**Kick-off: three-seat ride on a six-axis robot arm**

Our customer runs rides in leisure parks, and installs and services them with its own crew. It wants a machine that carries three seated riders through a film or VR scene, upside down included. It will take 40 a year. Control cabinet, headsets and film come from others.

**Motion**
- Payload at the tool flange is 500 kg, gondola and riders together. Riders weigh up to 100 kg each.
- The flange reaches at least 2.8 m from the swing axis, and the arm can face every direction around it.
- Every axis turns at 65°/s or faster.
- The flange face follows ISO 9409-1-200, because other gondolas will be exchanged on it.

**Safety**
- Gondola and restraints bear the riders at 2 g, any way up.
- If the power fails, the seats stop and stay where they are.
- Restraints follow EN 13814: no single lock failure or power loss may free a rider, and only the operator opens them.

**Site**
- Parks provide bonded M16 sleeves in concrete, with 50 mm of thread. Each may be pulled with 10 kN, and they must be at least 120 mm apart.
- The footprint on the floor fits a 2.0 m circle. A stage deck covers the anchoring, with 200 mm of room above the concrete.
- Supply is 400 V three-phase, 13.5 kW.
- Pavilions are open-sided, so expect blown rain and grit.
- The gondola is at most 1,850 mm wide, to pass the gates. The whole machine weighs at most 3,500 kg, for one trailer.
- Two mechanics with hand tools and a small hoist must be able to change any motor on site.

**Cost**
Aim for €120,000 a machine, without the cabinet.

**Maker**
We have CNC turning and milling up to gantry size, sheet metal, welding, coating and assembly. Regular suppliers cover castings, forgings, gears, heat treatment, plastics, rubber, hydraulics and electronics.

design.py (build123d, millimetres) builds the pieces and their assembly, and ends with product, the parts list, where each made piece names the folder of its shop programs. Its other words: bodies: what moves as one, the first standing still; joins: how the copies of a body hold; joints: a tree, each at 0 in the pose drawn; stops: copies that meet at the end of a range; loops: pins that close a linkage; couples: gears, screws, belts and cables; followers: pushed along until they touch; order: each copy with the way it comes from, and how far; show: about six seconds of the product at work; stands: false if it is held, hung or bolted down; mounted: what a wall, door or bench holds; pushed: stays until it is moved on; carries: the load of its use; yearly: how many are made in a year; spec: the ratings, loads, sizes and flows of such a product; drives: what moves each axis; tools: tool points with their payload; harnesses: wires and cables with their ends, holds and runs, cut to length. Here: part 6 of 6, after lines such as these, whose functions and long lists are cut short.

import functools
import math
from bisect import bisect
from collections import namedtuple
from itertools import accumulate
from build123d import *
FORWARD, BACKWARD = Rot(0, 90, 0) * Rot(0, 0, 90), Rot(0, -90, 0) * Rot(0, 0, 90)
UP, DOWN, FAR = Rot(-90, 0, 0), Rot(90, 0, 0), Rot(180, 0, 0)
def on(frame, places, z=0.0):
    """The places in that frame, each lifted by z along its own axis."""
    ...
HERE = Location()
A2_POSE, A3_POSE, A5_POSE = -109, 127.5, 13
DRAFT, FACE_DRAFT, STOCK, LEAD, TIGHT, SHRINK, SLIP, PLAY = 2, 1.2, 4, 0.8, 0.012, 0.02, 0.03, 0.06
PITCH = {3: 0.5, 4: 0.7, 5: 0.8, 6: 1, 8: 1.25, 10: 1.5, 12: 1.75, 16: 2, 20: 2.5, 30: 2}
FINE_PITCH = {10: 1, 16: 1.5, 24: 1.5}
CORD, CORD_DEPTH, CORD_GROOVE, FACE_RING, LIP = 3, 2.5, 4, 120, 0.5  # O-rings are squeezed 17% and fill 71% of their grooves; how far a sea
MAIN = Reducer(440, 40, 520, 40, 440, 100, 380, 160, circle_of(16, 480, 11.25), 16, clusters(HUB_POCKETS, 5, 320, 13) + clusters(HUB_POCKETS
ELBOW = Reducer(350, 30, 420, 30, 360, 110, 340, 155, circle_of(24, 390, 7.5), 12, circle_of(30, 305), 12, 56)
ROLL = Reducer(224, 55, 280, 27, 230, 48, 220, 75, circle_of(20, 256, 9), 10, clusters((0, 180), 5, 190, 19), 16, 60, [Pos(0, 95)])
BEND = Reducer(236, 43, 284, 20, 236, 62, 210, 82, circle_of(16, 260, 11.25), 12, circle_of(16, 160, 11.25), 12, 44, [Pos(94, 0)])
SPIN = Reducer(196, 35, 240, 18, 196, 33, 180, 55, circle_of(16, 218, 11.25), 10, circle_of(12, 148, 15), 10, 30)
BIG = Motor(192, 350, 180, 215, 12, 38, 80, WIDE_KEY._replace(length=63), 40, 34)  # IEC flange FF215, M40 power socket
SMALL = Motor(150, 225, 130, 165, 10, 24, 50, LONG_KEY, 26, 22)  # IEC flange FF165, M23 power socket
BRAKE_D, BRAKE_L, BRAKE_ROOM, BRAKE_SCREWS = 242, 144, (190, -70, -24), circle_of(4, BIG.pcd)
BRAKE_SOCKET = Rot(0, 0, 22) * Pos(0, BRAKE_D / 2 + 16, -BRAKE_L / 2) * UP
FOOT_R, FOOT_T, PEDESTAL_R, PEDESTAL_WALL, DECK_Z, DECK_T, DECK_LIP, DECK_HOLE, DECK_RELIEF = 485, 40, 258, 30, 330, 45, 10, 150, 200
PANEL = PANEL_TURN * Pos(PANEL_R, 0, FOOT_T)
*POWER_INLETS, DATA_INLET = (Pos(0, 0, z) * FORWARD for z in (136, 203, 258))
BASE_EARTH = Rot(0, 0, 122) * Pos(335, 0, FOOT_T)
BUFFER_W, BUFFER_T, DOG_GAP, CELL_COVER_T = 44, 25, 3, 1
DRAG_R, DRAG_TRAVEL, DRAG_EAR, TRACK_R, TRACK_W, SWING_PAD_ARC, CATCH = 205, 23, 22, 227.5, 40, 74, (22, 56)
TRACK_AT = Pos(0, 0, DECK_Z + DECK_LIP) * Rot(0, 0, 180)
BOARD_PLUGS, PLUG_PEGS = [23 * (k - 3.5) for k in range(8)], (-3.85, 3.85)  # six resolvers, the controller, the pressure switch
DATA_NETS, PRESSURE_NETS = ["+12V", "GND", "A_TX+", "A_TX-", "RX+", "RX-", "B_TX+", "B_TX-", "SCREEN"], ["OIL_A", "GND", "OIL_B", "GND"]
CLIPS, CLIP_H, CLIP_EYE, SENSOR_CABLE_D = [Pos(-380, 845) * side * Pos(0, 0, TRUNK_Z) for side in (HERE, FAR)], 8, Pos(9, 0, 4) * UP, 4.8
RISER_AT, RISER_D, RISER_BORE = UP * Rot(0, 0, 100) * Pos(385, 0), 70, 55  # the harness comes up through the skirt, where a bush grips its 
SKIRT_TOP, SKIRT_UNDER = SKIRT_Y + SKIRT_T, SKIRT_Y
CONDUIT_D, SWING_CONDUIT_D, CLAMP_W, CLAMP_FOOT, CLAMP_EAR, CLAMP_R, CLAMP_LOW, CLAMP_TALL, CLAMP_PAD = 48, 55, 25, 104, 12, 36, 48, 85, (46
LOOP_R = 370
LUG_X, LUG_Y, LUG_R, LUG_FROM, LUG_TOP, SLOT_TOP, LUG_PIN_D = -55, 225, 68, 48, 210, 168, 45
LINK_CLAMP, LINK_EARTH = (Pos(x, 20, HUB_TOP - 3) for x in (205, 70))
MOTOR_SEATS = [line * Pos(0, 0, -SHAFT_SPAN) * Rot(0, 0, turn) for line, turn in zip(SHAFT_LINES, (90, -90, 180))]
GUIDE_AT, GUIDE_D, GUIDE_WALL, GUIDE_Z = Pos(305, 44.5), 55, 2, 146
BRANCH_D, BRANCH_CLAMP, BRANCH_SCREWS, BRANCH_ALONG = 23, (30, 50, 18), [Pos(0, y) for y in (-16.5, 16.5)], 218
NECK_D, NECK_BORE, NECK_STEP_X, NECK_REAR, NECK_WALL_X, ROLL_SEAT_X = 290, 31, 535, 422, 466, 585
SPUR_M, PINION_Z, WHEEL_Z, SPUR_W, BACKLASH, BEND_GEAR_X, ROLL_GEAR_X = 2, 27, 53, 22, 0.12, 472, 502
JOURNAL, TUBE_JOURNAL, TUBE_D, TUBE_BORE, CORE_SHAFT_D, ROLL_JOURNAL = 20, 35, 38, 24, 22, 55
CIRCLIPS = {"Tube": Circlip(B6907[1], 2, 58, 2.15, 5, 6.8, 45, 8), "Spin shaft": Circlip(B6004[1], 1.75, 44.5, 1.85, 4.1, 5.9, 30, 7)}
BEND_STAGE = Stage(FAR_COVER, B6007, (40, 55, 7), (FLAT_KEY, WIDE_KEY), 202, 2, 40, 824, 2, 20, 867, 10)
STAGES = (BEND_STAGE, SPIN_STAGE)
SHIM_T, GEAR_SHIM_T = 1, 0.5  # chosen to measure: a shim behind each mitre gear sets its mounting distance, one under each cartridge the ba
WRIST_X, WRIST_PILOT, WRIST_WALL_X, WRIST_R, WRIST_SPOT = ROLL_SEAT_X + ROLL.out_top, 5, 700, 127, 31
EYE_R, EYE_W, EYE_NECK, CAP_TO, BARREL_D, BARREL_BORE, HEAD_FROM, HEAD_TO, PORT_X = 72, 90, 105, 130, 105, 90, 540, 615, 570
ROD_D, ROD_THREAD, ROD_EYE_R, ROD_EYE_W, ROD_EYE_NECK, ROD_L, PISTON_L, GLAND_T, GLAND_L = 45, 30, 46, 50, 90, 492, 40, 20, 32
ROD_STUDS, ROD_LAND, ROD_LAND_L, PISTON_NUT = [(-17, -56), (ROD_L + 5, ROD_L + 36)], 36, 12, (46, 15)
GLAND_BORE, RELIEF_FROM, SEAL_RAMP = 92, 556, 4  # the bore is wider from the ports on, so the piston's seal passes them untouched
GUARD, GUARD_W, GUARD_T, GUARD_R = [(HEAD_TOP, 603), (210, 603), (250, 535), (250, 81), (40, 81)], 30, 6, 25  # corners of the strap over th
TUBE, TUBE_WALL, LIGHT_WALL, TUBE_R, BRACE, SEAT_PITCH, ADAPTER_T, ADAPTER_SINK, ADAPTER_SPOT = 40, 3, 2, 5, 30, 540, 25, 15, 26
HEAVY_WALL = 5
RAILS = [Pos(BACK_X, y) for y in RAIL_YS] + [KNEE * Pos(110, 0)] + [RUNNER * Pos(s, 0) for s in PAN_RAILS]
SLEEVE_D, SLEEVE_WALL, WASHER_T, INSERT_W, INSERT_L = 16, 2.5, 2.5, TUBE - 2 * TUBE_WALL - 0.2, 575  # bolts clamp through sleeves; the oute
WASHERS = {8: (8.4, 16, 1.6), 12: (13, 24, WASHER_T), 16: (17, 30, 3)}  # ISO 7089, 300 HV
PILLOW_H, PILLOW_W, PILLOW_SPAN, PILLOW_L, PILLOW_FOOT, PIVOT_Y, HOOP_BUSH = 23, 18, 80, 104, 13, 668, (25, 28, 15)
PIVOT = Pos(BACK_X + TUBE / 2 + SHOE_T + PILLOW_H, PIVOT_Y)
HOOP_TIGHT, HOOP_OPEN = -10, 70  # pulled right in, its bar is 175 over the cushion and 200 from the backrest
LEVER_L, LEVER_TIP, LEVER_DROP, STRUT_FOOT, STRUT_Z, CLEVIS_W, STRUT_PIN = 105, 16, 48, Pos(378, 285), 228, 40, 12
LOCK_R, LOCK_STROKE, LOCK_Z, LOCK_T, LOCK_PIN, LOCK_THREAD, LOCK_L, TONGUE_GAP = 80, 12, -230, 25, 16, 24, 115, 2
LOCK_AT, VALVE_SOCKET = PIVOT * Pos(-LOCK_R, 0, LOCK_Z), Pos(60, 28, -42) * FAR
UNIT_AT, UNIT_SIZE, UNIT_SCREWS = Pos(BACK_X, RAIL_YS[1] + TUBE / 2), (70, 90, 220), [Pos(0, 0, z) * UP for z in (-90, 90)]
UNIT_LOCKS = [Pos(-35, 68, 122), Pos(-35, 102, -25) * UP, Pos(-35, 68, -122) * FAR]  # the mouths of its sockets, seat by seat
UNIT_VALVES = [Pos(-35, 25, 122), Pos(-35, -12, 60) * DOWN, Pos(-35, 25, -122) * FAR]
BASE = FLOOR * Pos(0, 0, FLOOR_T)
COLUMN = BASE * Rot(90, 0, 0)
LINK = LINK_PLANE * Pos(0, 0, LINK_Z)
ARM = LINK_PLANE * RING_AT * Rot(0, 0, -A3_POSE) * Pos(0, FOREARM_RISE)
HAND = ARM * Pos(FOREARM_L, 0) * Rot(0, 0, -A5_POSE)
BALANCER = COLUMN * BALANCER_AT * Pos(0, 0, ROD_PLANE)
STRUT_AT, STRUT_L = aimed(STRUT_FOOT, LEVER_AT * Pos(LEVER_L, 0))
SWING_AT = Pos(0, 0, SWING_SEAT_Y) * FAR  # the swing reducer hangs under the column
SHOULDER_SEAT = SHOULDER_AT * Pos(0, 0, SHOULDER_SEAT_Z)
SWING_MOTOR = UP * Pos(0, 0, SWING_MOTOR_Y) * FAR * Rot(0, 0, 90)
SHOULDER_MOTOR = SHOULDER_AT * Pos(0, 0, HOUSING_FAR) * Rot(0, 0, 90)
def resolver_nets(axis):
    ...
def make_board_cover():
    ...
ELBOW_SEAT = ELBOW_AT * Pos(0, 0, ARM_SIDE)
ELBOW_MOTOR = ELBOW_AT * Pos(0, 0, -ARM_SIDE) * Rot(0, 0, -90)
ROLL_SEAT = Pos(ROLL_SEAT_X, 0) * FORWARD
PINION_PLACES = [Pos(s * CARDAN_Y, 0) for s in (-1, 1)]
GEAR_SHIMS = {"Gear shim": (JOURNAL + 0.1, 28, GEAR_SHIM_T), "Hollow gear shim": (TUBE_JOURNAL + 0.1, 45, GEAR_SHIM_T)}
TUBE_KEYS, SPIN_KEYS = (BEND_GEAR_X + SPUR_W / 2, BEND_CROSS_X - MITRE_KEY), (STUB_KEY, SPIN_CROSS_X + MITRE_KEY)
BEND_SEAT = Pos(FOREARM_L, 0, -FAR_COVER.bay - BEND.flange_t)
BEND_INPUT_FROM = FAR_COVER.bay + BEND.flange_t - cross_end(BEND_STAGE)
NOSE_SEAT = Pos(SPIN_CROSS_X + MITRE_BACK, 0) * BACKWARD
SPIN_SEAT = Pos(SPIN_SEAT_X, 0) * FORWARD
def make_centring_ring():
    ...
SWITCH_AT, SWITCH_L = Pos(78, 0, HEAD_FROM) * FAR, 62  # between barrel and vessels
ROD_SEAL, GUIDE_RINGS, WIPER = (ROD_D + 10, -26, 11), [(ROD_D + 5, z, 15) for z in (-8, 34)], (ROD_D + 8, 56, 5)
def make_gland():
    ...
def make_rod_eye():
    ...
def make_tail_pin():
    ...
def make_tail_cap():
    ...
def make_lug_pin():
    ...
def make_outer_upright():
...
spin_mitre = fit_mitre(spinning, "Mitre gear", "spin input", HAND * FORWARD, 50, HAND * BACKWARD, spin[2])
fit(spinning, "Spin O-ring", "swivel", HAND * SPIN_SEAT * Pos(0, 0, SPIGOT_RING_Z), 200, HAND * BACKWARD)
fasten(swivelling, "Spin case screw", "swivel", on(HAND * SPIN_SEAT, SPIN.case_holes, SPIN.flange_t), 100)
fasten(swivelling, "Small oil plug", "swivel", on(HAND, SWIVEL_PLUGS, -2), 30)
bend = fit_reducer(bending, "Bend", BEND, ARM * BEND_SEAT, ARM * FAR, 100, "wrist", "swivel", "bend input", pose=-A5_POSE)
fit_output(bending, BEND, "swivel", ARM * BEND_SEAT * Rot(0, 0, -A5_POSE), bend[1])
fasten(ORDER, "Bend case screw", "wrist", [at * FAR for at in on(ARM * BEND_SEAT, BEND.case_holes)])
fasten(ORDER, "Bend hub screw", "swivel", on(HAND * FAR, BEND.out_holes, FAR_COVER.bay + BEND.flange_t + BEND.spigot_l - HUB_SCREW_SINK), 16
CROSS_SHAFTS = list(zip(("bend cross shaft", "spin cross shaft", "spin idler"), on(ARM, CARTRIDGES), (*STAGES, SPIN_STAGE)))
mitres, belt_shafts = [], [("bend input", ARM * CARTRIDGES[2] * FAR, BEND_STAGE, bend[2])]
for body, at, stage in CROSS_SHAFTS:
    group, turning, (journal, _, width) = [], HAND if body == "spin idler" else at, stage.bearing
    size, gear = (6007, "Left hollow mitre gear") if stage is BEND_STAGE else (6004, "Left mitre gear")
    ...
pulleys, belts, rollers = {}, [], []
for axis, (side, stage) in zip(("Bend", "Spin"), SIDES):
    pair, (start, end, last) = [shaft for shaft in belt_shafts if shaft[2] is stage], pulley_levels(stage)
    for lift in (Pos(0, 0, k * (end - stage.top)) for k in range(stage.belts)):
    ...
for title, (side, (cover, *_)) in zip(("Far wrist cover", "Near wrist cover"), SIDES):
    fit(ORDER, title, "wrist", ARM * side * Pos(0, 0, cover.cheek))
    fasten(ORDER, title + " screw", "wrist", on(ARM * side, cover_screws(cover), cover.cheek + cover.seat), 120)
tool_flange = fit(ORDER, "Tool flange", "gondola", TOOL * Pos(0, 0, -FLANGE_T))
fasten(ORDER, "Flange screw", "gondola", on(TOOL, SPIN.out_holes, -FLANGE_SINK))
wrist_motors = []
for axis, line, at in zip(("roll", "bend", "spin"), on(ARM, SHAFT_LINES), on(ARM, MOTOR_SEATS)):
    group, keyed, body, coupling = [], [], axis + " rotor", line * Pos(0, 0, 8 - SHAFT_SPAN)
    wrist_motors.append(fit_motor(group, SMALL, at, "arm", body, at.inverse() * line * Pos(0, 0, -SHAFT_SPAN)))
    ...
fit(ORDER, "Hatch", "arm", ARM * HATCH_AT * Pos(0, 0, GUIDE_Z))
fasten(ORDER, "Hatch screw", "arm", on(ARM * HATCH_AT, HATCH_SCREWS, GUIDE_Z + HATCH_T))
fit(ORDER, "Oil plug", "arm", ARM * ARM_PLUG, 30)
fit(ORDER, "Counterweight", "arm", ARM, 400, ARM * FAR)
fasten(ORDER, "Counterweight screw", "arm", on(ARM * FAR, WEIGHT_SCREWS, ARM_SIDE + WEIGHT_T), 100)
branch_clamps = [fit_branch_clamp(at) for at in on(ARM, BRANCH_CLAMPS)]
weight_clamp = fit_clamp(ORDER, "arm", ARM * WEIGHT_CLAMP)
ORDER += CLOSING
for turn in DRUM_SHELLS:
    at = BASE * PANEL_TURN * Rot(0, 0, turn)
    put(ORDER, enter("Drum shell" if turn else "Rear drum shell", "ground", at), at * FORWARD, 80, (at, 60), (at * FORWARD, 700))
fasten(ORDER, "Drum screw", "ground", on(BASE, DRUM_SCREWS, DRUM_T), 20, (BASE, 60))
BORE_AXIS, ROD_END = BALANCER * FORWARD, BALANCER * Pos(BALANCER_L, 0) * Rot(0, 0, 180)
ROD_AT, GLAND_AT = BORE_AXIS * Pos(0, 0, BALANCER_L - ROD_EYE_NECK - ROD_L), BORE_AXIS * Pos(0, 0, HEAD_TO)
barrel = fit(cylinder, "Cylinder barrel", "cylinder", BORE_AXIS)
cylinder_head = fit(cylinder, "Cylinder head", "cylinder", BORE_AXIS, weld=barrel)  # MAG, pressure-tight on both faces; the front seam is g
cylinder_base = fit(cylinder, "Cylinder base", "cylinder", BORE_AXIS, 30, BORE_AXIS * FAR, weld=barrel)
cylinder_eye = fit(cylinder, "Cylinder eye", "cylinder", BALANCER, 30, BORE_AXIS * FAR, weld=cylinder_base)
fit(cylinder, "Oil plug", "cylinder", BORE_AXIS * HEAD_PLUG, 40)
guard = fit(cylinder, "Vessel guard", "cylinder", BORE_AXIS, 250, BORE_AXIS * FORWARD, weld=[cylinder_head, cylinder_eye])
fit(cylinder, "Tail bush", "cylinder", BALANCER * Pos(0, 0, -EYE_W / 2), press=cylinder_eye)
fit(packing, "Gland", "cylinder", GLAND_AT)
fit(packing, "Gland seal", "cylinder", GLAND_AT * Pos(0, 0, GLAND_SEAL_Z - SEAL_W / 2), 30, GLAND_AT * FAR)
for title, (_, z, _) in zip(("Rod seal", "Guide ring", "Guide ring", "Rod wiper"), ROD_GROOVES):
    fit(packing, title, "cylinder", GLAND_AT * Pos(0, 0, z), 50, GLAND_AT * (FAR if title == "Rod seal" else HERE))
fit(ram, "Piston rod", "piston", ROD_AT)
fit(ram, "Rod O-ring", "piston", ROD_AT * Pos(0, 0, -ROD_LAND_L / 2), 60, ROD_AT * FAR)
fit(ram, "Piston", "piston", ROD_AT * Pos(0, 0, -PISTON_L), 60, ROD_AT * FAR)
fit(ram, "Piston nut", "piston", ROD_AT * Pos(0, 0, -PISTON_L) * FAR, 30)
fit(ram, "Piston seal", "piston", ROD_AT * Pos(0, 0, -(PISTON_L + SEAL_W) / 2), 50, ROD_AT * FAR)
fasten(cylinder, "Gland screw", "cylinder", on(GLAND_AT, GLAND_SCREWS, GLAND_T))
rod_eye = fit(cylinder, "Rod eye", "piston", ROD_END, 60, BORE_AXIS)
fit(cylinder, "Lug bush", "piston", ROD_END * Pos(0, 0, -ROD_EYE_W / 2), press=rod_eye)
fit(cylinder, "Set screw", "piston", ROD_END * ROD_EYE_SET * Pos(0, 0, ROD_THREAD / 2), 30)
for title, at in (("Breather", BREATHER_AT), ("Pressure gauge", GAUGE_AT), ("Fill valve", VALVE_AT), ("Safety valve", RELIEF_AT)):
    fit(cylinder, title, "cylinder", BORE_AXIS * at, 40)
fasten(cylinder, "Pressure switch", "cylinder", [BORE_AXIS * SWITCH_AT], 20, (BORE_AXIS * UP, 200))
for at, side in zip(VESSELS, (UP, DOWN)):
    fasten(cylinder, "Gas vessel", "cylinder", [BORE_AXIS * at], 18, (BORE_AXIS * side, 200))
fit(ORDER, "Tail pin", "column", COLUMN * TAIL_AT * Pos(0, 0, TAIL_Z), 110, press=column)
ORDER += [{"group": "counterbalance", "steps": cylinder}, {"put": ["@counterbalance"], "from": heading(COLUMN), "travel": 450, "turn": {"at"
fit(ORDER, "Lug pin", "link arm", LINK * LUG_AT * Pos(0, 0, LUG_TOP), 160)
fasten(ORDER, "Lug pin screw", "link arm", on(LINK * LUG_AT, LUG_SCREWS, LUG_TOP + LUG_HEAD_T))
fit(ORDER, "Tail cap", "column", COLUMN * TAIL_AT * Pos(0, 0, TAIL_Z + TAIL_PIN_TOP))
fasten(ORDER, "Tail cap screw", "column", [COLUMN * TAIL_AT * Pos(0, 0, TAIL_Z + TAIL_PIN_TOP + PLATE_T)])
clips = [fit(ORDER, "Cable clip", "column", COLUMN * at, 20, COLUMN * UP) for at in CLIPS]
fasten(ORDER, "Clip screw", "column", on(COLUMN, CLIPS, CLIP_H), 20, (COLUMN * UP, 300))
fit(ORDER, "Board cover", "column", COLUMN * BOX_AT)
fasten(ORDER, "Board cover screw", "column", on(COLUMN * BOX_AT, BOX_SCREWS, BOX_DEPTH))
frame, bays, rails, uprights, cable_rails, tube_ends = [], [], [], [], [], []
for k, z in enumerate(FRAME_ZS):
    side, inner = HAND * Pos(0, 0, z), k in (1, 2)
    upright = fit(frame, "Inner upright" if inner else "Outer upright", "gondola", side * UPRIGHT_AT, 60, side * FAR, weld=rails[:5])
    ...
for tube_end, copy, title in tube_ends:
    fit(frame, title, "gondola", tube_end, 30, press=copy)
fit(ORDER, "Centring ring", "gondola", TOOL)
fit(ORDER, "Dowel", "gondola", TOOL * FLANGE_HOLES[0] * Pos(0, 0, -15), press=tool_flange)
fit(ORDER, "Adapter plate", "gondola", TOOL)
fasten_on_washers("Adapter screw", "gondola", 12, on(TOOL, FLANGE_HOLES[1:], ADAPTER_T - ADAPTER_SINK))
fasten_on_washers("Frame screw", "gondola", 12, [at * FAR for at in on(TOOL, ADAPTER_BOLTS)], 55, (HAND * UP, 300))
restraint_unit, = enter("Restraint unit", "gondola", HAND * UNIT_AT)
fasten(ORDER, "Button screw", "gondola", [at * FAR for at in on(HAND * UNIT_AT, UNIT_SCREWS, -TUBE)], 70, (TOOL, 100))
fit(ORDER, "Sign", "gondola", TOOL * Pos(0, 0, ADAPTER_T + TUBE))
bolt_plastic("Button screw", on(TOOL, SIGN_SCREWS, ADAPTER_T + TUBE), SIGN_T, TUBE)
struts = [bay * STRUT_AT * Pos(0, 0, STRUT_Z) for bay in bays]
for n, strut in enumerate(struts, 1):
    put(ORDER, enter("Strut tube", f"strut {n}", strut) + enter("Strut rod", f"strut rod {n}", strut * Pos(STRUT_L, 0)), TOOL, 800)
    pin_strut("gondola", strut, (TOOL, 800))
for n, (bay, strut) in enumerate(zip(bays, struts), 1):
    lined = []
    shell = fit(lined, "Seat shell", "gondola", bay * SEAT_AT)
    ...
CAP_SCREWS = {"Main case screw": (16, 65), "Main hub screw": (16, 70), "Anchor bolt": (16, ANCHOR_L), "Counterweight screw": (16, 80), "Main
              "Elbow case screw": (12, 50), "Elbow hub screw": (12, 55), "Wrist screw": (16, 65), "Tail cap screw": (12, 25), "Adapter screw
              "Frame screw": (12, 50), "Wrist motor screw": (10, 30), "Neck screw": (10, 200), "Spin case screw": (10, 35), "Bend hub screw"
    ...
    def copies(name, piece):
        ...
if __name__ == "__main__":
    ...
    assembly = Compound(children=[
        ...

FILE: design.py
        *copies("Rod O-ring", make_o_ring(O_RINGS["Rod O-ring"])),  # Rod O-ring
        *copies("Piston nut", make_piston_nut()),  # Piston nut
        *copies("Piston seal", make_piston_seal(BARREL_BORE)),  # Piston seal
        *copies("Gland seal", make_piston_seal(GLAND_BORE)),  # Gland seal
        *copies("Gland", make_gland()),  # Gland
        *copies("Rod seal", make_ring(ROD_D - 1.2, ROD_SEAL[0], ROD_SEAL[2])),  # Rod seal
        *copies("Guide ring", make_ring(ROD_D + PLAY, GUIDE_RINGS[0][0], GUIDE_RINGS[0][2] - 0.2)),  # Guide ring
        *copies("Rod wiper", make_ring(ROD_D - 1, WIPER[0], WIPER[2] - 0.5)),  # Rod wiper
        *copies("Gland screw", make_screw(*CAP_SCREWS["Gland screw"])),  # Gland screw
        *copies("Rod eye", make_rod_eye()),  # Rod eye
        *copies("Lug bush", make_ring(LUG_PIN_D + PLAY, LUG_PIN_D + 10 + PLAY, ROD_EYE_W)),  # Lug bush
        *copies("Gas vessel", make_gas_vessel()),  # Gas vessel
        *copies("Breather", make_breather()),  # Breather
        *copies("Pressure gauge", make_gauge()),  # Pressure gauge
        *copies("Fill valve", make_fill_valve()),  # Fill valve
        *copies("Safety valve", make_safety_valve()),  # Safety valve
        *copies("Pressure switch", make_pressure_switch()),  # Pressure switch
        *copies("Tail pin", make_tail_pin()),  # Tail pin
        *copies("Lug pin", make_lug_pin()),  # Lug pin
        *copies("Lug pin screw", make_screw(*CAP_SCREWS["Lug pin screw"])),  # Lug pin screw

        *copies("Tail cap", make_tail_cap()),  # Tail cap
        *copies("Tail cap screw", make_screw(*CAP_SCREWS["Tail cap screw"])),  # Tail cap screw
        *copies("Cable clip", make_cable_clip()),  # Cable clip
        *copies("Clip screw", make_screw(*CAP_SCREWS["Clip screw"])),  # Clip screw
        *copies("Board cover", make_board_cover()),  # Board cover
        *copies("Board cover screw", make_screw(*CAP_SCREWS["Board cover screw"])),  # Board cover screw
        *copies("Outer upright", make_outer_upright()),  # Outer upright
        *copies("Knee tube", make_knee_tube()),  # Knee tube
        *copies("Runner", make_runner()),  # Runner
        *copies("Brace", make_brace()),  # Brace
        *copies("Upright insert", make_upright_insert()),  # Upright insert
        *copies("Seat rail", make_seat_rail()),  # Seat rail
        *copies("Rail", make_rail()),  # Rail
        *copies("Inner knee", make_inner_knee()),  # Inner knee
        *copies("Inner runner", make_inner_runner()),  # Inner runner
        *copies("Inner tube plug", make_tube_plug(HEAVY_WALL)),  # Inner tube plug
        *copies("Pillow shoe", make_pillow_shoe()),  # Pillow shoe
        *copies("Frame eye", make_frame_eye()),  # Frame eye
        *copies("Belt lug", make_belt_lug()),  # Belt lug
        *copies("Belt end plate", make_end_plate()),  # Belt end plate
        *copies("Belt screw", make_hexagon_screw(10, 25)),  # Belt screw
        *copies("Strap bar", make_strap_bar()),  # Strap bar
        *copies("Strap guide", make_strap_guide()),  # Strap guide
        *copies("Near lap guide", make_near_lap_guide()),  # Near lap guide
        *copies("Far lap guide", make_far_lap_guide()),  # Far lap guide
        *copies("Rail sleeve", make_rail_sleeve()),  # Rail sleeve
        *copies("Strut lug", make_strut_lug()),  # Strut lug
        *copies("Lock block", make_lock_block()),  # Lock block
        *copies("Inner upright", make_inner_upright()),  # Inner upright
        *copies("Belt anchor", make_belt_anchor()),  # Belt anchor
        *copies("Tube plug", make_tube_plug()),  # Tube plug
        *copies("Centring ring", make_centring_ring()),  # Centring ring
        *copies("Dowel", make_dowel()),  # Dowel
        *copies("Adapter plate", make_adapter_plate()),  # Adapter plate
        *copies("Washer M12", make_ring(*WASHERS[12])),  # Washer M12
        *copies("Adapter screw", make_screw(*CAP_SCREWS["Adapter screw"])),  # Adapter screw
        *copies("Frame screw", make_screw(*CAP_SCREWS["Frame screw"])),  # Frame screw
        *copies("Restraint unit", make_restraint_unit()),  # Restraint unit
        *copies("Sign", make_sign()),  # Sign
        *copies("Wide washer", make_ring(10.5, 30, WASHER_T)),  # Wide washer
        *copies("Button screw", make_button_screw(10, 60)),  # Button screw
        *copies("Lock nut M10", make_lock_nut(10)),  # Lock nut M10
        *copies("Strut tube", make_strut_tube()),  # Strut tube
        *copies("Strut rod", make_strut_rod()),  # Strut rod
        *copies("Strut screw", make_shoulder_screw()),  # Strut screw
        *copies("Seat shell", make_seat_shell()),  # Seat shell
        *copies("Seat spacer", make_seat_spacer()),  # Seat spacer
        *copies("Backrest screw", make_button_screw(10, 100)),  # Backrest screw
        *copies("Seat cushion", make_seat_cushion()),  # Seat cushion
        *copies("Seat harness", make_seat_harness()),  # Seat harness
        *copies("Hoop shaft", make_hoop_shaft()),  # Hoop shaft
        *copies("Hoop journal", make_hoop_journal()),  # Hoop journal
        *copies("Lock tongue", make_lock_tongue()),  # Lock tongue
        *copies("Hoop", make_hoop()),  # Hoop
        *copies("Hoop lever", make_hoop_lever()),  # Hoop lever
        *copies("Hoop pad", make_hoop_pad()),  # Hoop pad
        *copies("Hoop plug", make_hoop_plug()),  # Hoop plug
        *copies("Pillow block", make_pillow_block()),  # Pillow block
        *copies("Hoop bush", make_ring(HOOP_BUSH[0], HOOP_BUSH[1] + PLAY, HOOP_BUSH[2])),  # Hoop bush
        *copies("Pillow screw", make_screw(*CAP_SCREWS["Pillow screw"])),  # Pillow screw
        *copies("Washer M8", make_ring(*WASHERS[8])),  # Washer M8
        *copies("Plunger body", make_plunger_body()),  # Plunger body
        *copies("Plunger pin", make_plunger_pin()),  # Plunger pin
    ])

# ---------------------------------------------------------------- product

WHITE, BLACK, GREY, STEEL = "#e8e9ec paint", "#1b1b20 paint", "#33383a paint", "steel"
IRON, ALLOY, ALUMINIUM, S355, SHAFT_STEEL, GEAR_STEEL = "ductile iron", "aluminium A356", "aluminium 6061-T6", "structural steel S355", "alloy steel 42CrMo4", "case-hardening steel 16MnCr5"
MADE = [(IRON, WHITE, ["Base", "Column", "Link arm", "Swivel housing"]), (ALLOY, WHITE, ["Arm housing", "Wrist body", "Near wrist cover", "Far wrist cover"]),
        (ALUMINIUM, WHITE, ["Neck", "Board cover", "Clamp post", "Hatch"]), (ALUMINIUM, "aluminium", ["Guide tube"]), (ALUMINIUM, GREY, ["Adapter plate"]),
        (S355, GREY, ["Floor plate", "Floor beam", "Outer upright", "Inner upright", "Knee tube", "Runner", "Brace", "Rail", "Seat rail", "Strut lug", "Lock block", "Belt anchor",
                      "Inner knee", "Inner runner", "Pillow shoe", "Frame eye", "Belt lug", "Seat spacer", "Strap bar",
                      "Rail sleeve", "Upright insert", "Pillow block", "Hoop", "Hoop shaft", "Hoop journal", "Hoop lever", "Lock tongue"]), (S355, "#77706a paint", ["Anchor plate"]),
        (S355, BLACK, ["Cylinder eye", "Cylinder base", "Cylinder barrel", "Cylinder head", "Rod eye", "Tail cap", "Clamp cap", "Swing clamp cap",
                       "Drag ring", "Ring catch", "Swing dog", "Vessel guard"]),
        (IRON, BLACK, ["Gland"]), (IRON, STEEL, ["Piston"]), ("mild steel S235", "zinc steel", ["Pulley keeper", "Bend pulley keeper"]),
        ("mild steel S235", BLACK, ["Drum shell", "Rear drum shell", "Connector panel", "Shoulder buffer", "Swing pad", "Stop pad"]), ("mild steel S235", "#2c2e38 paint", ["Counterweight"]),
        (SHAFT_STEEL, STEEL, ["Drive shaft", "Bend tube", "Spin shaft", "Cross shaft", "Bend cross shaft", "Tail pin", "Tool flange"]), (SHAFT_STEEL, WHITE, ["Lug pin"]), (SHAFT_STEEL, "chrome", ["Piston rod"]),
        ("steel C45", STEEL, ["Coupling", "Tube spacer", "Cartridge", "Bend cartridge", "Swivel cartridge", "Pulley", "Bend pulley", "Centring ring"]),
        ("stainless steel 304", STEEL, ["Cartridge shim", "Swivel shim"]), ("PA12", "black plastic", ["Strap guide", "Near lap guide", "Far lap guide"]),
        (GEAR_STEEL, STEEL, ["Roll pinion", "Bend pinion", "Roll gear", "Bend gear", "Mitre gear", "Hollow mitre gear", "Left mitre gear", "Left hollow mitre gear"]),
        ("acetal (POM)", "black plastic", ["Clamp saddle", "Tall clamp saddle", "Swing clamp saddle", "Riser bush"]),
        ("ABS", "#3a4244 plastic", ["Seat shell"]), ("foam", "#202226 plastic", ["Seat cushion", "Hoop pad"]), ("ABS", "#8e1630 plastic", ["Sign"]),
        ("ABS", "black plastic", ["Buffer cover", "Stop pad cover"]), ("FR4", "green plastic", ["Resolver board"])]


def thread(male, d, start, end, pitches=PITCH):
    return {"male": male, "d": d, "pitch": pitches[d], "from": spot(start), "to": spot(end)}


def stud(d, z0, z1, pitches=PITCH):
    return [thread(True, d, Pos(0, 0, z0), Pos(0, 0, z1), pitches)]


def bought(title, grams, finish=STEEL, material="steel", **more):
    return {"bought": title, "grams": grams, "finish": finish, "material": material, **more}


def reducer_pieces(name, unit, rating, grams, inputs=None):
    case, carrier, cycloid, bearing, shaft = grams
    title = f"cycloidal reducer size {unit.flange_d}, {rating}, with main bearings, sealed and greased"
    holes = [] if unit is BEND else [thread(False, unit.out_m, at, at * Pos(0, 0, -out_depth(unit))) for at in on(HERE, unit.out_holes, unit.out_top)]
    return {f"{name} reducer case": bought(title, case, WHITE), f"{name} reducer carrier": bought(title, carrier, threads=holes), f"{name} reducer disc": bought(title, cycloid),
            f"{name} reducer main bearing": bought(title, bearing), f"{name} reducer seal": bought(title, bearing // 12, "black rubber", "rubber NBR"),
            **{f"{axis} reducer input": bought(title, shaft) for axis in inputs or [name]}}


def motor_pieces(name, rating, brake, kg):
    title = f"AC servo motor 400 V {rating}, 3000 rpm, with resolver and 24 V spring brake of {brake} N m"
    return {f"{name} motor {part}": bought(title, share * kg, finish) for part, share, finish in (("stator", 650, "#2a2c30 paint"), ("rotor", 250, STEEL), ("brake", 85, STEEL), ("resolver", 15, "copper"))}


PIECES = {name: {"folder": name.lower().replace(" ", "_"), "material": material, "finish": finish} for material, finish, names in MADE for name in names}
PIECES["Piston rod"]["threads"] = stud(ROD_THREAD, *ROD_STUDS[0]) + stud(ROD_THREAD, *ROD_STUDS[1])
PIECES["Piston"]["threads"] = [thread(False, ROD_THREAD, HERE, Pos(0, 0, PISTON_L - ROD_LAND_L))]
PIECES["Rod eye"]["threads"] = [thread(False, ROD_THREAD, Pos(ROD_EYE_NECK, 0), Pos(ROD_EYE_NECK - 40, 0))]
PIECES |= {name: {"bought": f"ISO4762 M{m}x{length}"} for name, (m, length) in CAP_SCREWS.items()}  # class 12.9, or 8.8 on aluminium; with medium threadlocker
PIECES["Anchor bolt"]["finish"] = PIECES["Buffer screw"]["finish"] = "blackened steel"
for name in ("Main case screw", "Main hub screw", "Elbow case screw", "Elbow hub screw", "Neck screw", "Near wrist cover screw", "Far wrist cover screw", "Hatch screw",
             "Spin case screw", "Lug pin screw"):  # painted over with the arm
    PIECES[name]["finish"] = WHITE
PIECES |= reducer_pieces("Main", MAIN, "12000 N m", (44000, 66000, 12000, 4500, 5000), ["Swing", "Shoulder"])
PIECES |= reducer_pieces("Elbow", ELBOW, "10000 N m", (30000, 46000, 8500, 2800, 5000)) | reducer_pieces("Roll", ROLL, "3400 N m", (10500, 16000, 2700, 850, 1400))
PIECES |= reducer_pieces("Bend", BEND, "3400 N m", (10000, 17500, 2900, 900, 1500))
PIECES |= reducer_pieces("Spin", SPIN, "1700 N m, tilting moment 4000 N m", (7000, 10000, 1400, 400, 1200))
PIECES["Bend reducer input"]["threads"] = [thread(False, 6, Pos(0, 0, BEND_INPUT_FROM), Pos(0, 0, BEND_INPUT_FROM + 16))]
PIECES |= motor_pieces("Main", "8 kW, 48 N m at 24 A, 150 N m peak", 65, 42) | motor_pieces("Wrist", "4 kW, 22 N m at 11 A, 60 N m peak", 28, 19)
PIECES |= {f"Shoulder brake {part}": bought("spring-applied safety brake module 160 N m for servo flange FF215, with its own bearings, 24 V 3 A, M12 socket", grams, finish, **more)
           for part, grams, finish, more in (("case", 22000, "#2a2c30 paint", {"threads": [thread(False, BIG.m, at, at * Pos(0, 0, -24)) for at in BRAKE_TAPS]}), ("shaft", 4000, STEEL, {}))}
PIECES |= {
    **{f"Bearing NJ204 {ring} ring": bought("cylindrical roller bearing NJ204 C3", grams) for ring, grams in (("inner", 35), ("outer", 80))},
    **{name: bought("radial shaft seal {}x{}x{}, FKM".format(*size), size[1] * size[2] // 25, "black rubber", "rubber FKM") for name, size in SHAFT_SEALS.items()},
    **{name: {"bought": f"ORING {d:g}x{CORD}", "material": "rubber NBR"} for name, d in O_RINGS.items()},
    **{f"Washer M{m}": {"bought": f"ISO7089 M{m}"} for m in WASHERS},
    **{f"Bearing {size} {ring} ring": bought(f"ball bearing {size}-2RS C4", grams)
       for size, both in ((6004, (22, 47)), (6204, (33, 73)), (6007, (50, 105)), (6907, (25, 50)), (6016, (280, 570))) for ring, grams in zip(("inner", "outer"), both)},
    **{f"Cardan {half}": bought("universal joint DIN 808, bore 20, with needle bearings", 220) for half in ("ball", "socket")},
    **{name: bought(f"parallel key DIN 6885 {'AB'[key.square]} {key.w}x{key.h}x{key.length}", key.w * key.h * key.length // 130) for key, name in KEYS.items()},
    **{f"{axis} belt": bought(f"carbon-cord toothed belt HTD {stage.belt}-8M-{stage.width}, matched in pairs, working pull {stage.width / 10:g} kN", 4 * stage.width, "black rubber", "rubber")
       for axis, stage in zip(("Bend", "Spin"), STAGES)},
    "Oil plug": bought("screw plug DIN 906 M16x1.5", 12, threads=stud(16, 0, -10, FINE_PITCH)), "Small oil plug": bought("screw plug DIN 906 M10x1", 5, threads=stud(10, 0, -10, FINE_PITCH)),
    "Foot bolt": {"bought": "ISO4017 M20x60"}, "Drum screw": {"bought": "ISO7380 M6x12"}, "Button screw": {"bought": "ISO7380 M10x60"}, "Backrest screw": {"bought": "ISO7380 M10x100"},
    "Keeper screw": {"bought": "ISO7380 M6x12"}, "Belt screw": {"bought": "ISO4017 M10x25"}, "Lock nut M10": {"bought": "ISO7040 M10"}, "Dowel": {"bought": "ISO2338 12x30"},
    "Pad screw": {"bought": "ISO7380 M6x40", "finish": "blackened steel"}, "Stop dowel": {"bought": "ISO2338 20x50"}, "Board spacer": bought("spacer 3.2 x 6 x 8", 1.4, "nickel", "brass"),
    "Piston nut": bought("thin nut ISO 8675 M30x2", 110, threads=[thread(False, ROD_THREAD, HERE, Pos(0, 0, PISTON_NUT[1]))]),
    "Power inlet": bought("heavy-duty bulkhead connector size 24B, coded, for six modules of 3 or 4 contacts 690 V 40 A or 12 contacts 10 A", 520, "grey paint", "aluminium"),
    "Data inlet": bought("M23 panel socket, 9 contacts", 60, "nickel", "brass"),
    "Tail bush": bought("self-lubricating bronze bush 60x70x90", 800, "brass", "bronze"), "Lug bush": bought("self-lubricating bronze bush 45x55x50", 345, "brass", "bronze"),
    "Piston seal": bought("hydraulic seal 90x82x6, 400 bar", 8, "black rubber", "rubber NBR"), "Rod seal": bought("hydraulic rod seal 45x55x10, 400 bar", 9, "black rubber", "rubber NBR"),
    "Guide ring": bought("slit guide ring 45x50x15, fabric laminate", 7, "#6b4a2a plastic", "fabric laminate", flexible=True), "Rod wiper": bought("rod wiper 45x53", 4, "black rubber", "rubber NBR"),
    "Gland seal": bought("hydraulic seal 92x84x6, 400 bar", 8, "black rubber", "rubber NBR"),
    "Gas vessel": bought("nitrogen bladder accumulator 5 l, 330 bar, charged to 110 bar, M30x2 with bonded seal", 14000, BLACK, threads=stud(30, 0, -16)),
    "Pressure gauge": bought("pressure gauge 63 mm, 0 to 250 bar, M16x1.5 with bonded seal", 210, "#e4e2d8 paint", threads=stud(16, 0, -12, FINE_PITCH)),
    "Pressure switch": bought("pressure switch 24 V, two contacts that open under 120 bar, M12 socket, M16x1.5 with bonded seal", 110, threads=stud(16, 0, -12, FINE_PITCH)),
    "Fill valve": bought("hydraulic fill coupling with check valve, 400 bar, M16x1.5 with bonded seal", 90, "brass", threads=stud(16, 0, -12, FINE_PITCH)),
    "Safety valve": bought("type-tested hydraulic safety valve, sealed at 210 bar, M16x1.5 with bonded seal", 160, threads=stud(16, 0, -12, FINE_PITCH)),
    "Hoop bush": bought("wrapped PTFE-lined bush ISO 3547 25x28x15", 14), "Wide washer": bought("washer ISO 7093 10.5x30x2.5", 12),
    "Set screw": bought("set screw ISO 4029 M6x8", 1, threads=stud(6, 0, 8)),
    "Breather": bought("sintered breather M6", 4, "brass", "brass", threads=stud(6, 0, -6)),
    **{staged(stage, "Tension " + part): bought(f"toothed belt idler 28-8M for two belts of {stage.width}, on an eccentric with sealed bearings", grams * stage.width)
       for stage in STAGES for part, grams in (("eccentric", 35), ("roller", 14))},
    **{name: bought("shim ring DIN 988 {:.0f}x{}x{}".format(*size), grams) for (name, size), grams in zip(GEAR_SHIMS.items(), (1.2, 2.4))},
    **{f"{title} bearing shim": bought(f"shim ring DIN 988 {clip.shim_bore}x{clip.bore}x{SHIM_T}", grams) for (title, clip), grams in zip(CIRCLIPS.items(), (6, 5))},
    **{f"{title} circlip": bought(f"circlip for bores DIN 472 {clip.bore}x{clip.t}", grams, "blackened steel", "spring steel", flexible=True)
       for (title, clip), grams in zip(CIRCLIPS.items(), (10, 5.5))},
    **{f"Strut {part}": bought("hydraulic locking strut 12/32, holds 20 kN, with 400 N gas lift; its valve opens on 24 V 8 W or by key", grams, finish)
       for part, grams, finish in (("tube", 950, BLACK), ("rod", 330, "chrome"))},
    "Strut screw": bought("shoulder screw ISO 7379 12x40, M10", 60, threads=stud(10, -CLEVIS_W, -CLEVIS_W - 16)),
    **{f"Plunger {part}": bought("spring-locked solenoid bolt 24 V 12 W, M24x1.5, hardened pin 16, with tongue and pin monitoring and key release", grams, "blackened steel", **more)
       for part, grams, more in (("body", 620, {"threads": stud(LOCK_THREAD, 0, LOCK_T, FINE_PITCH)}), ("pin", 170, {}))},
    "Restraint unit": bought("safety radio I/O unit PL e, 6 inputs, 6 outputs 24 V 0.5 A, with exchangeable LiFePO4 pack, its protection, thermistor and fuse", 1900, "black plastic", "aluminium",
                             threads=[thread(False, 10, at, at * Pos(0, 0, 24)) for at in UNIT_SCREWS]),
    "Cable clip": bought("screw-on cable clip 4.8", 1.5, "black plastic", "PA6"), "Tube plug": bought("ribbed end plug for square tube 40x3", 9, "black plastic", "LDPE"),
    "Branch clamp half": bought(f"pipe clamp half DIN 3015-1, group 3, for {BRANCH_D} mm", 11, "black plastic", "PP"),
    "Belt end plate": bought("bolt-on end plate for 46 mm harness webbing, 15 kN, with coined slot", 50, "zinc steel"),
    "Inner tube plug": bought("ribbed end plug for square tube 40x5", 8, "black plastic", "LDPE"), "Hoop plug": bought("ribbed end plug for round tube 38x5", 7, "black plastic", "LDPE"),
    "Seat harness": bought("five-point seat harness, buckle opened by the operator's key", 1000, "#b3202c plastic", "fabric"),
}


def hinge(name, parent, frame, travel=None, moves=None, **more):
    return {"name": name, "type": "hinge", "on": parent, "moves": moves or name, "at": spot(frame), "axis": heading(frame), **({"range": travel} if travel else {}), **more}


def slide(name, parent, frame, travel, **more):
    return {**hinge(name, parent, frame, travel, **more), "type": "slide"}


def geared(follows, drive, ratio, *between, **more):
    return {"follows": follows, "drive": drive, **({"ratio": ratio} if ratio else {}), "between": list(between), **more}


SEATS = range(1, len(bays) + 1)
# The ranges are the arm's own. With the gondola on, not every mix of them is free. The resolver board's two channels each work out all six angles
# and send them on a pair of their own; the cabinet's two monitors each keep the seats off the floor and the arm, and either one cuts the drives
# and lets the brakes fall in, as does any difference between them
RAISED = {"A1 swing": 0, "A2 shoulder": 0, "A3 elbow": -A3_POSE}
JOINTS = [
    hinge("A1 swing", "ground", BASE * SWING_AT, [-185, 185], "column"),
    hinge("A2 shoulder", "column", COLUMN * SHOULDER_SEAT * FAR, [-130 - A2_POSE, 20 - A2_POSE], "link arm", after={"A3 elbow": -30 - A3_POSE}),
    hinge("A3 elbow", "link arm", ARM * ELBOW_SEAT * FAR, [-100 - A3_POSE, 144 - A3_POSE], "arm"),
    hinge("A4 roll", "arm", ARM * ROLL_SEAT, [-350, 350], "wrist", after=RAISED),
    hinge("A5 bend", "wrist", HAND * FAR, [-120 - A5_POSE, 120 - A5_POSE], "swivel", after=RAISED | {"A4 roll": 0}),
    hinge("A6 spin", "swivel", HAND * SPIN_SEAT, [-350, 350], "gondola", after=RAISED),
    hinge("drag ring", "ground", BASE * TRACK_AT * Pos(0, 0, BUFFER_T / 2), [-DRAG_TRAVEL, DRAG_TRAVEL], lifts_off=True),
    hinge("swing rotor", "column", COLUMN * SWING_MOTOR), hinge("shoulder rotor", "column", COLUMN * SHOULDER_MOTOR), hinge("elbow rotor", "arm", ARM * ELBOW_MOTOR),
    *(hinge(axis + " rotor", "arm", ARM * at) for axis, at in zip(("roll", "bend"), MOTOR_SEATS)),
    hinge("spin rotor", "wrist", ARM * NOSE_SEAT * FAR),  # like the bend tube it has a bearing in the arm too
    *(hinge(axis + " pinion", "arm", AXIS4 * at * Pos(0, 0, NECK_WALL_X)) for axis, at in zip(("roll", "bend"), PINION_PLACES)),
    hinge("roll input", "arm", ARM * ROLL_SEAT), hinge("bend gear", "arm", AXIS4 * Pos(0, 0, BEND_GEAR_X)), hinge("bend tube", "wrist", AXIS4 * Pos(0, 0, WRIST_X)),
    # The idler runs in the wrist, on the bend axis; its angle is counted from the swivel
    *(hinge(body, "swivel" if "idler" in body else "wrist", at * Pos(0, 0, stage.top - 10)) for body, at, stage in CROSS_SHAFTS),
    *(hinge(body, "wrist", at) for body, at in rollers),
    hinge("bend input", "wrist", ARM * BEND_SEAT * FAR), hinge("spin input", "swivel", HAND * SPIN_SEAT),
    hinge("cylinder", "column", BALANCER), slide("piston", "cylinder", GLAND_AT, None),
    *(joint for n, bay in zip(SEATS, bays) for joint in (
        slide(f"plunger {n}", "gondola", bay * LOCK_AT, [0, LOCK_STROKE], holds_by=[f"Plunger pin-{n}", f"Plunger body-{n}"]),
        # The strut locks the hoop at any angle, and the plunger once more when it is shut; only the plunger is named
        hinge(f"hoop {n}", "gondola", bay * PIVOT, [HOOP_TIGHT, HOOP_OPEN], after={f"plunger {n}": LOCK_STROKE}, holds_by=[f"Plunger pin-{n}", f"Lock tongue-{n}"]),
        hinge(f"strut {n}", "gondola", bay * STRUT_AT * Pos(0, 0, STRUT_Z)), slide(f"strut rod {n}", f"strut {n}", bay * STRUT_AT * Pos(STRUT_BODY, 0, STRUT_Z) * FORWARD, None))),
]
SPUR_RATIO = -WHEEL_Z / PINION_Z
COUPLES = [
    *(geared(shaft, axis, ratio, unit[2], unit[1], unit=True) for shaft, axis, ratio, unit in (
        ("swing rotor", "A1 swing", 200, swing), ("shoulder rotor", "A2 shoulder", 260, shoulder), ("elbow rotor", "A3 elbow", -240, elbow),
        ("roll input", "A4 roll", -102, roll), ("bend input", "A5 bend", -110, bend), ("spin input", "A6 spin", -138, spin))),
    # The two universal joints at 7 degrees lead and lag by 0.2 degrees in each turn
    geared("roll pinion", "roll input", SPUR_RATIO, stubs[0], roll_wheel), geared("roll rotor", "roll pinion", 1, "Cardan ball-1", cardans[0]),
    *(geared("bend cross shaft", "bend input", None, *pair, belt=belt) for belt, *pair in zip(belts, pulleys["bend cross shaft"], pulleys["bend input"])),
    geared("bend tube", "bend cross shaft", 1, tube_mitre, mitres[0]),
    geared("bend pinion", "bend gear", SPUR_RATIO, stubs[1], bend_wheel), geared("bend rotor", "bend pinion", 1, "Cardan ball-2", cardans[1]),
    geared("spin idler", "spin input", -1, mitres[2], spin_mitre),
    *(geared("spin cross shaft", "spin idler", None, *pair, belt=belt) for belt, *pair in zip(belts[BEND_STAGE.belts:], pulleys["spin cross shaft"], pulleys["spin idler"])),
    geared("spin rotor", "spin cross shaft", -1, shaft_mitre, mitres[1]),
]

# Supply rails, all from the controller's cabinet through the three inlets in the drum:
#   400 V three-phase, one servo amplifier an axis: 24 A to each main motor and 11 A to each wrist motor at their stall torque (2 N m/A),
#   75 A and 30 A for peaks of seconds, on four fine-stranded single cores: U, V, W and PE. Outside the drum they lie in conduit all the way,
#   with sealed dividers at the branches and conduit adapters on the plugs
#   24 V brake output, 1.5 A a brake, on two more cores to the same plug; the cabinet's stop circuit cuts both rails and the brakes fall in
#   24 V, 3 A from an output of its own to the shoulder's second brake
#   12 V, 0.5 A, and two RS-422 channels on the data cable to the resolver board, which reads each motor's resolver and thermistor through a screened cable,
#   and the counterbalance's pressure switch; the screens' drain wires reach the column through the board's screws
#   24 V, 2.5 A from the restraint unit's own pack to the three solenoid bolts and strut valves; it reads the bolts and talks to the cabinet by
#   safety radio, so no cable crosses the wrist. A lost link stops the ride and leaves the hoops locked
#   Earth reaches column and arm through their motors' flanges, and base and link arm through a wire and screw of their own
def plug(copy, kind, mouth, **more):
    return {"on": copy, "by": kind, "at": spot(mouth), "out": heading(mouth), "row": heading(mouth * Rot(0, 90, 0)), **more}


def led(frame, *points):
    return [spot(frame, *point) for point in points]


def round_swing(radius, *points):
    """Points round the swing axis, each an angle and a height."""
    return [spot(BASE * Rot(0, 0, angle), radius, 0, z) for angle, z in points]


def conduit(*via, bore=36):
    return {"via": list(via), "cover": f"conduit {bore}"}


def sleeved(*via):
    return {"via": list(via), "cover": "braid"}


MOTORS = [(swing_motor, BIG, COLUMN * SWING_MOTOR), (shoulder_motor, BIG, BRAKE_AT * Pos(0, 0, -BRAKE_L)), (elbow_motor, BIG, ARM * ELBOW_MOTOR),
          *((parts, SMALL, ARM * at) for parts, at in zip(wrist_motors, MOTOR_SEATS))]
POWER_CORES = {"U": "brown", "V": "black", "W": "grey", "PE": "green-yellow", "BRAKE+": "red", "BRAKE-": "blue"}
SIGNAL_COLOURS = ("white", "brown", "green", "yellow", "grey", "pink", "blue", "red", "black")
BOLT_NETS, VALVE_NETS = ["BOLT+", "BOLT-", "TEST_A", "TEST_B", "TONGUE_A", "TONGUE_B", "PIN_A", "PIN_B"], ["VALVE+", "VALVE+", "VALVE-", "VALVE-"]
ENDS = {**{f"power {n}": plug(f"Power inlet-{n}", f"heavy-duty {pins}", BASE * PANEL * at * Pos(0, 0, -20) * FAR, amps=40, mm2=10, fitted_in_place=True, keyed="coding pins")
           for n, (at, pins) in enumerate(zip(POWER_INLETS, (22, 18)), 1)},
        "brake": plug("Shoulder brake case-1", "M12 power 4", BRAKE_AT * BRAKE_SOCKET),
        "data": plug("Data inlet-1", "M23 9", BASE * PANEL * DATA_INLET * Pos(0, 0, -14) * FAR),
        **{title: {"on": f"Earth screw-{n}", "by": "ring M8", "at": spot(at), "out": heading(at * out), "row": heading(at)}
           for n, (title, at, out) in enumerate((("base earth", BASE * BASE_EARTH, UP), ("link earth", LINK * LINK_EARTH, FORWARD)), 1)},
        **{f"board {n}": {"board": "Resolver board-1", "ref": f"J{n}", "out": heading(COLUMN * DOWN), "keyed": "numbered sleeve and length"} for n in range(1, len(BOARD_PLUGS))}}


def signal_cable(start, end, nets, amps):
    return {"kind": f"{len(nets)}x0.25 screened robot cable, twisted pairs", "from": start, "to": end,
            "cores": [[net, str(pin), str(pin), colour, amps] for pin, (net, colour) in enumerate(zip(nets, SIGNAL_COLOURS), 1)]}


CABLES = [signal_cable("data", "board 7", DATA_NETS, 0.5),
          {"kind": "2x1 robot cable", "from": "power 1", "to": "brake", "cores": [["HOLD+", "21", "1", "brown", 3], ["HOLD-", "22", "3", "blue", 3]]}]
WIRES = [["PE", f"power 1.{pin}", f"{title} earth.1", "10 mm2 green-yellow flex"] for pin, title in ((19, "base"), (20, "link"))]
for n, ((stator, _), motor, at) in enumerate(MOTORS, 1):
    (power, resolver), (kind, mm2, amps) = on(at, motor_sockets(motor)), ("M40 6", 10, 24) if motor is BIG else ("M23 6", 4, 11)
    ENDS |= {f"motor {n}": plug(stator, kind, power, keyed="power coding of the insert", fitted_in_place=n == 3), f"resolver {n}": plug(stator, "M23 12", resolver, keyed="signal coding of the insert")}
    WIRES += [[net if net == "PE" else f"A{n} {net}", f"power {1 if motor is BIG else 2}.{6 * ((n - 1) % 3) + pin}", f"motor {n}.{pin}", f"{1 if 'BRAKE' in net else mm2} mm2 {colour} flex 600 V", load]
              for pin, ((net, colour), load) in enumerate(zip(POWER_CORES.items(), (amps, amps, amps, 0, 1.5, 1.5)), 1)]
    CABLES.append(signal_cable(f"board {n}", f"resolver {n}", resolver_nets(n), 0.05))

LOOP_LOW, LOOP_HIGH, SKIRT_RUN = FOOT_T + CLAMP_TALL, SKIRT_UNDER - CLAMP_TALL, SKIRT_TOP + CLAMP_LOW

HARNESSES = [{
    "name": "Robot cable set", "after": "Clamp saddle-4", "ends": ENDS, "wires": WIRES, "cables": CABLES,
    "holds": {"foot": loop_foot, "top": loop_top, "riser": {"by": riser, **along(COLUMN * RISER_AT * Pos(0, 0, SKIRT_TOP - 7))}, "skirt far": skirt_clamps[0], "skirt near": skirt_clamps[1],
              "link": link_clamp, "post": arm_clamp, "weight": weight_clamp, "edge 4": branch_clamps[0], "edge 5": branch_clamps[1],
              "column": along(COLUMN * RISER_AT * Pos(0, 0, SKIRT_TOP + 110)), "box": along(COLUMN * Pos(-170, 665, -255)),
              "swing": along(COLUMN * Pos(-300, 985, -150)), "shoulder": along(COLUMN * Pos(130, 985, -520) * Rot(0, 0, 30) * FORWARD),
              "elbow": along(ARM * GUIDE_AT * Pos(0, 0, -GUIDE_Z - 25) * FAR)},
    "runs": [sleeved("power 1", 385, *round_swing(300, (152, 170)), "foot"), sleeved("power 2", 405, *round_swing(300, (154, 215)), "foot"),
             ["data", 435, *round_swing(300, (156, 260)), "foot"], ["power 1", 190, "base earth"], ["link", 220, "link earth"],
             conduit("foot", 2205, *round_swing(LOOP_R - 78, (245, LOOP_LOW), (280, LOOP_LOW), (315, LOOP_LOW), (350, 170), (368, 290), (350, 415), (320, LOOP_HIGH), *((a, LOOP_HIGH) for a in range(290, 170, -36))), "top", bore=42),
             sleeved("top", 285, "riser"), conduit("riser", 117, "column", bore=42), sleeved("column", 175, "box"),
             *(["box", length, f"board {n}"] for n, length in enumerate((160, 145, 135, 130, 130, 135, 145), 1)),
             conduit("column", 540, *led(COLUMN, (-200, 900, -350)), "swing", bore=23), conduit("swing", 240, "motor 1", bore=17), ["swing", 190, "resolver 1"],
             conduit("column", 430, "shoulder", bore=23), conduit("shoulder", 220, "motor 2", bore=17), ["shoulder", 225, "resolver 2"], ["shoulder", 390, "brake"],
             conduit("column", 335, "skirt far"), conduit("skirt far", 985, *round_swing(470, *((a, SKIRT_RUN) for a in (175, 205, 235))), "skirt near"),
             conduit("skirt near", 1020, *led(COLUMN, (230, 640, 480), (460, 830, 500), (480, 1030, 470)), "link"),
             conduit("link", 1470, *led(LINK, (500, 20, 150), (800, 30, 135), (1050, 35, 165), (1200, 30, 235), (1290, -30, 285), (1305, -150, 295)), "post"),
             conduit("post", 592, *led(ARM, (312, 53, 330), (308, 48, 220), (305, 44.5, 130), (305, 44.5, -130)), "elbow"),
             conduit("elbow", 370, "motor 3", bore=17), ["elbow", 350, "resolver 3"], conduit("elbow", 585, *led(ARM, (200, 90, -260), (0, 85, -240)), "weight"),
             *(run for n, s, (main, power, signal) in ((4, -1, (445, 235, 185)), (5, 1, (390, 182, 230))) for run in (
                 conduit("weight", main, *led(ARM, (-350, s * 170, -275)), f"edge {n}", bore=17), conduit(f"edge {n}", power, f"motor {n}", bore=14), [f"edge {n}", signal, f"resolver {n}"])),
             conduit("weight", 325, *led(ARM, (-400, -22, -165)), "motor 6", bore=14), ["weight", 320, *led(ARM, (-400, 22, -165)), "resolver 6"]],
}, {
    "name": "Pressure cable", "after": "Pressure switch-1", "cables": [signal_cable("board", "switch", PRESSURE_NETS, 0.01) | {"kind": "4x0.25 robot cable", "d": SENSOR_CABLE_D}],
    "ends": {"switch": plug("Pressure switch-1", "M12 4", BORE_AXIS * SWITCH_AT * Pos(0, 0, SWITCH_L)),
             "board": {"board": "Resolver board-1", "ref": f"J{len(BOARD_PLUGS)}", "out": heading(COLUMN * DOWN), "after": clips[1]}},
    "holds": {"guard": {"tie": guard, **along(BORE_AXIS * Pos(80, -GUARD_W / 2 - 3, GUARD[-1][1]) * BACKWARD)},
              **{side: {"by": clip, "after": clip, **along(COLUMN * at * CLIP_EYE)} for side, clip, at in zip(("near", "far"), clips, CLIPS)}},
    "runs": [["switch", 390, *led(BORE_AXIS, (95, -6, 160), (108, -14, 105)), "guard", 265, *led(COLUMN, (-400, 880, 265), (-385, 800, 200)), "near",
              420, *led(COLUMN, (-371, 910, 110), (-371, 910, -110)), "far", 260, *led(COLUMN, (-320, 720, -175)), "board"]],
}]
for n, bay, strut, rail, s in zip(SEATS, bays, struts, cable_rails, (1, 0, -1)):  # the outer seats' cables are tied behind a rail
    for title, nets, sockets, end, mouth, (rise, z), point, lengths in (
            ("Bolt", BOLT_NETS, UNIT_LOCKS, "Plunger body", bay * LOCK_AT * Pos(0, 0, LOCK_L), (8, 380), (300, 560, 500), [(245, 310), (90,), (245, 340)]),
            ("Valve", VALVE_NETS, UNIT_VALVES, "Strut tube", strut * VALVE_SOCKET, (-8, 330), (310, 400, 440), [(185, 390), (155,), (185, 235)])):
        (first, *rest), pins = lengths[n - 1], len(nets)
        cordset = signal_cable("unit", "lock", [f"SEAT{n} {net}" for net in nets], 0.5)
        HARNESSES.append({
            "name": f"{title} cable {n}", "cables": [cordset | {"kind": f"M12 cordset {pins}x0.25 PUR cable", "d": 6 if pins == 8 else SENSOR_CABLE_D}],
            "ends": {"unit": plug(restraint_unit, f"M12 {pins}", HAND * UNIT_AT * sockets[n - 1], keyed="length"), "lock": plug(f"{end}-{n}", f"M12 {pins}", mouth)},
            "holds": {"tie": {"tie": rail, **along(HAND * RAILS[1] * Pos(-TUBE / 2 - 3.5, rise, s * z))}} if s else {},
            "runs": [["unit", first, *(["tie", *rest, spot(HAND, *point[:2], s * point[2])] if s else []), "lock"]]})

product = {
    "name": "Three-seat ride on a 500 kg six-axis robot arm",
    "yearly": 40,
    "pieces": PIECES,
    "bodies": BODIES,
    "joins": JOINS,
    "joints": JOINTS,
    "couples": COUPLES,
    "loops": [{"between": ["piston", "link arm"], "at": spot(ROD_END), "axis": heading(ROD_END)},
              # This pin is the key between gear and tube, through which the bend motor turns with the roll too
              {"between": ["bend gear", "bend tube"], "at": spot(AXIS4, TUBE_JOURNAL / 2, 0, TUBE_KEYS[0]), "axis": heading(AXIS4)},
              *({"between": [f"strut rod {n}", f"hoop {n}"], "at": spot(bay * STRUT_AT, STRUT_L, 0, STRUT_Z), "axis": heading(bay)} for n, bay in zip(SEATS, bays))],
    "stops": [{"joint": f"{joint} {n}", "at": at, "between": [f"{moving}-{n}", f"{fixed}-{n}"]} for n in SEATS
              for joint, ends, moving, fixed in (("hoop", (HOOP_TIGHT, HOOP_OPEN), "Strut rod", "Strut tube"), ("plunger", (0, LOCK_STROKE), "Plunger pin", "Plunger body")) for at in ends]
    + [{"joint": "drag ring", "at": s * DRAG_TRAVEL, "between": [drag_ring, pad]} for s, pad in zip((-1, 1), swing_pads)],
    "followers": [{"joint": "drag ring", "between": [ring_catch, swing_dog], "pushed": True}],
    # Stall torque x ratio x 0.85, or the reducer's rating where that is less. Rated holds at rest and at low speed; at full speed the motors
    # give 53% of it without end, and the rest for the seconds that a move lasts
    "drives": [{"joint": "A1 swing", "by": swing_motor, "rated": 8100, "peak": 25000, "speed": 90, "brake": True},
               {"joint": "A2 shoulder", "by": shoulder_motor, "rated": 10600, "peak": 28500, "speed": 69, "brake": True},
               {"joint": "A3 elbow", "by": elbow_motor, "rated": 9700, "peak": 25000, "speed": 75, "brake": True},
               {"joint": "A4 roll", "by": wrist_motors[0], "rated": 3400, "peak": 8500, "speed": 90, "brake": True},
               {"joint": "A5 bend", "by": wrist_motors[1], "rated": 3400, "peak": 8500, "speed": 83, "brake": True, "with": "A4 roll"},
               {"joint": "A6 spin", "by": wrist_motors[2], "rated": 1700, "peak": 4200, "speed": 130, "brake": True, "with": "A4 roll"}],  # and with A5 bend
    "tools": [{"on": "Seat shell-2", "at": spot(HAND, 620, -20, 0), "payload_kg": 320}],  # three riders of 100 kg and a margin
    "harnesses": HARNESSES,
    "order": ORDER,
    "stands": False,
    "mounted": [floor_plate, *anchor_bolts],
    "carries": [{"on": [f"Seat shell-{n}" for n in SEATS], "newtons": 6000}],  # three riders at 2 g
    "show": [{"move": {"A1 swing": 60, "A2 shoulder": 25, "A3 elbow": -65, "A4 roll": 15, "A5 bend": -15, "A6 spin": 30}, "seconds": 1.2},
             {"move": {"A1 swing": -40, "A2 shoulder": 35, "A3 elbow": -115, "A4 roll": 60, "A5 bend": 45, "A6 spin": -90}, "seconds": 1.6},
             {"move": {"A1 swing": -95, "A2 shoulder": 60, "A3 elbow": -75, "A4 roll": -45, "A5 bend": -40, "A6 spin": 70}, "seconds": 1.7},
             {"move": {"A1 swing": 0, "A2 shoulder": 0, "A3 elbow": 0, "A4 roll": 0, "A5 bend": 0, "A6 spin": 0}, "seconds": 1.5}],
    "spec": {"grams": 2375000 + 180000 + 520000, "volts": 400, "watts": 13500},  # the arm; gondola and floor frame are estimates
}
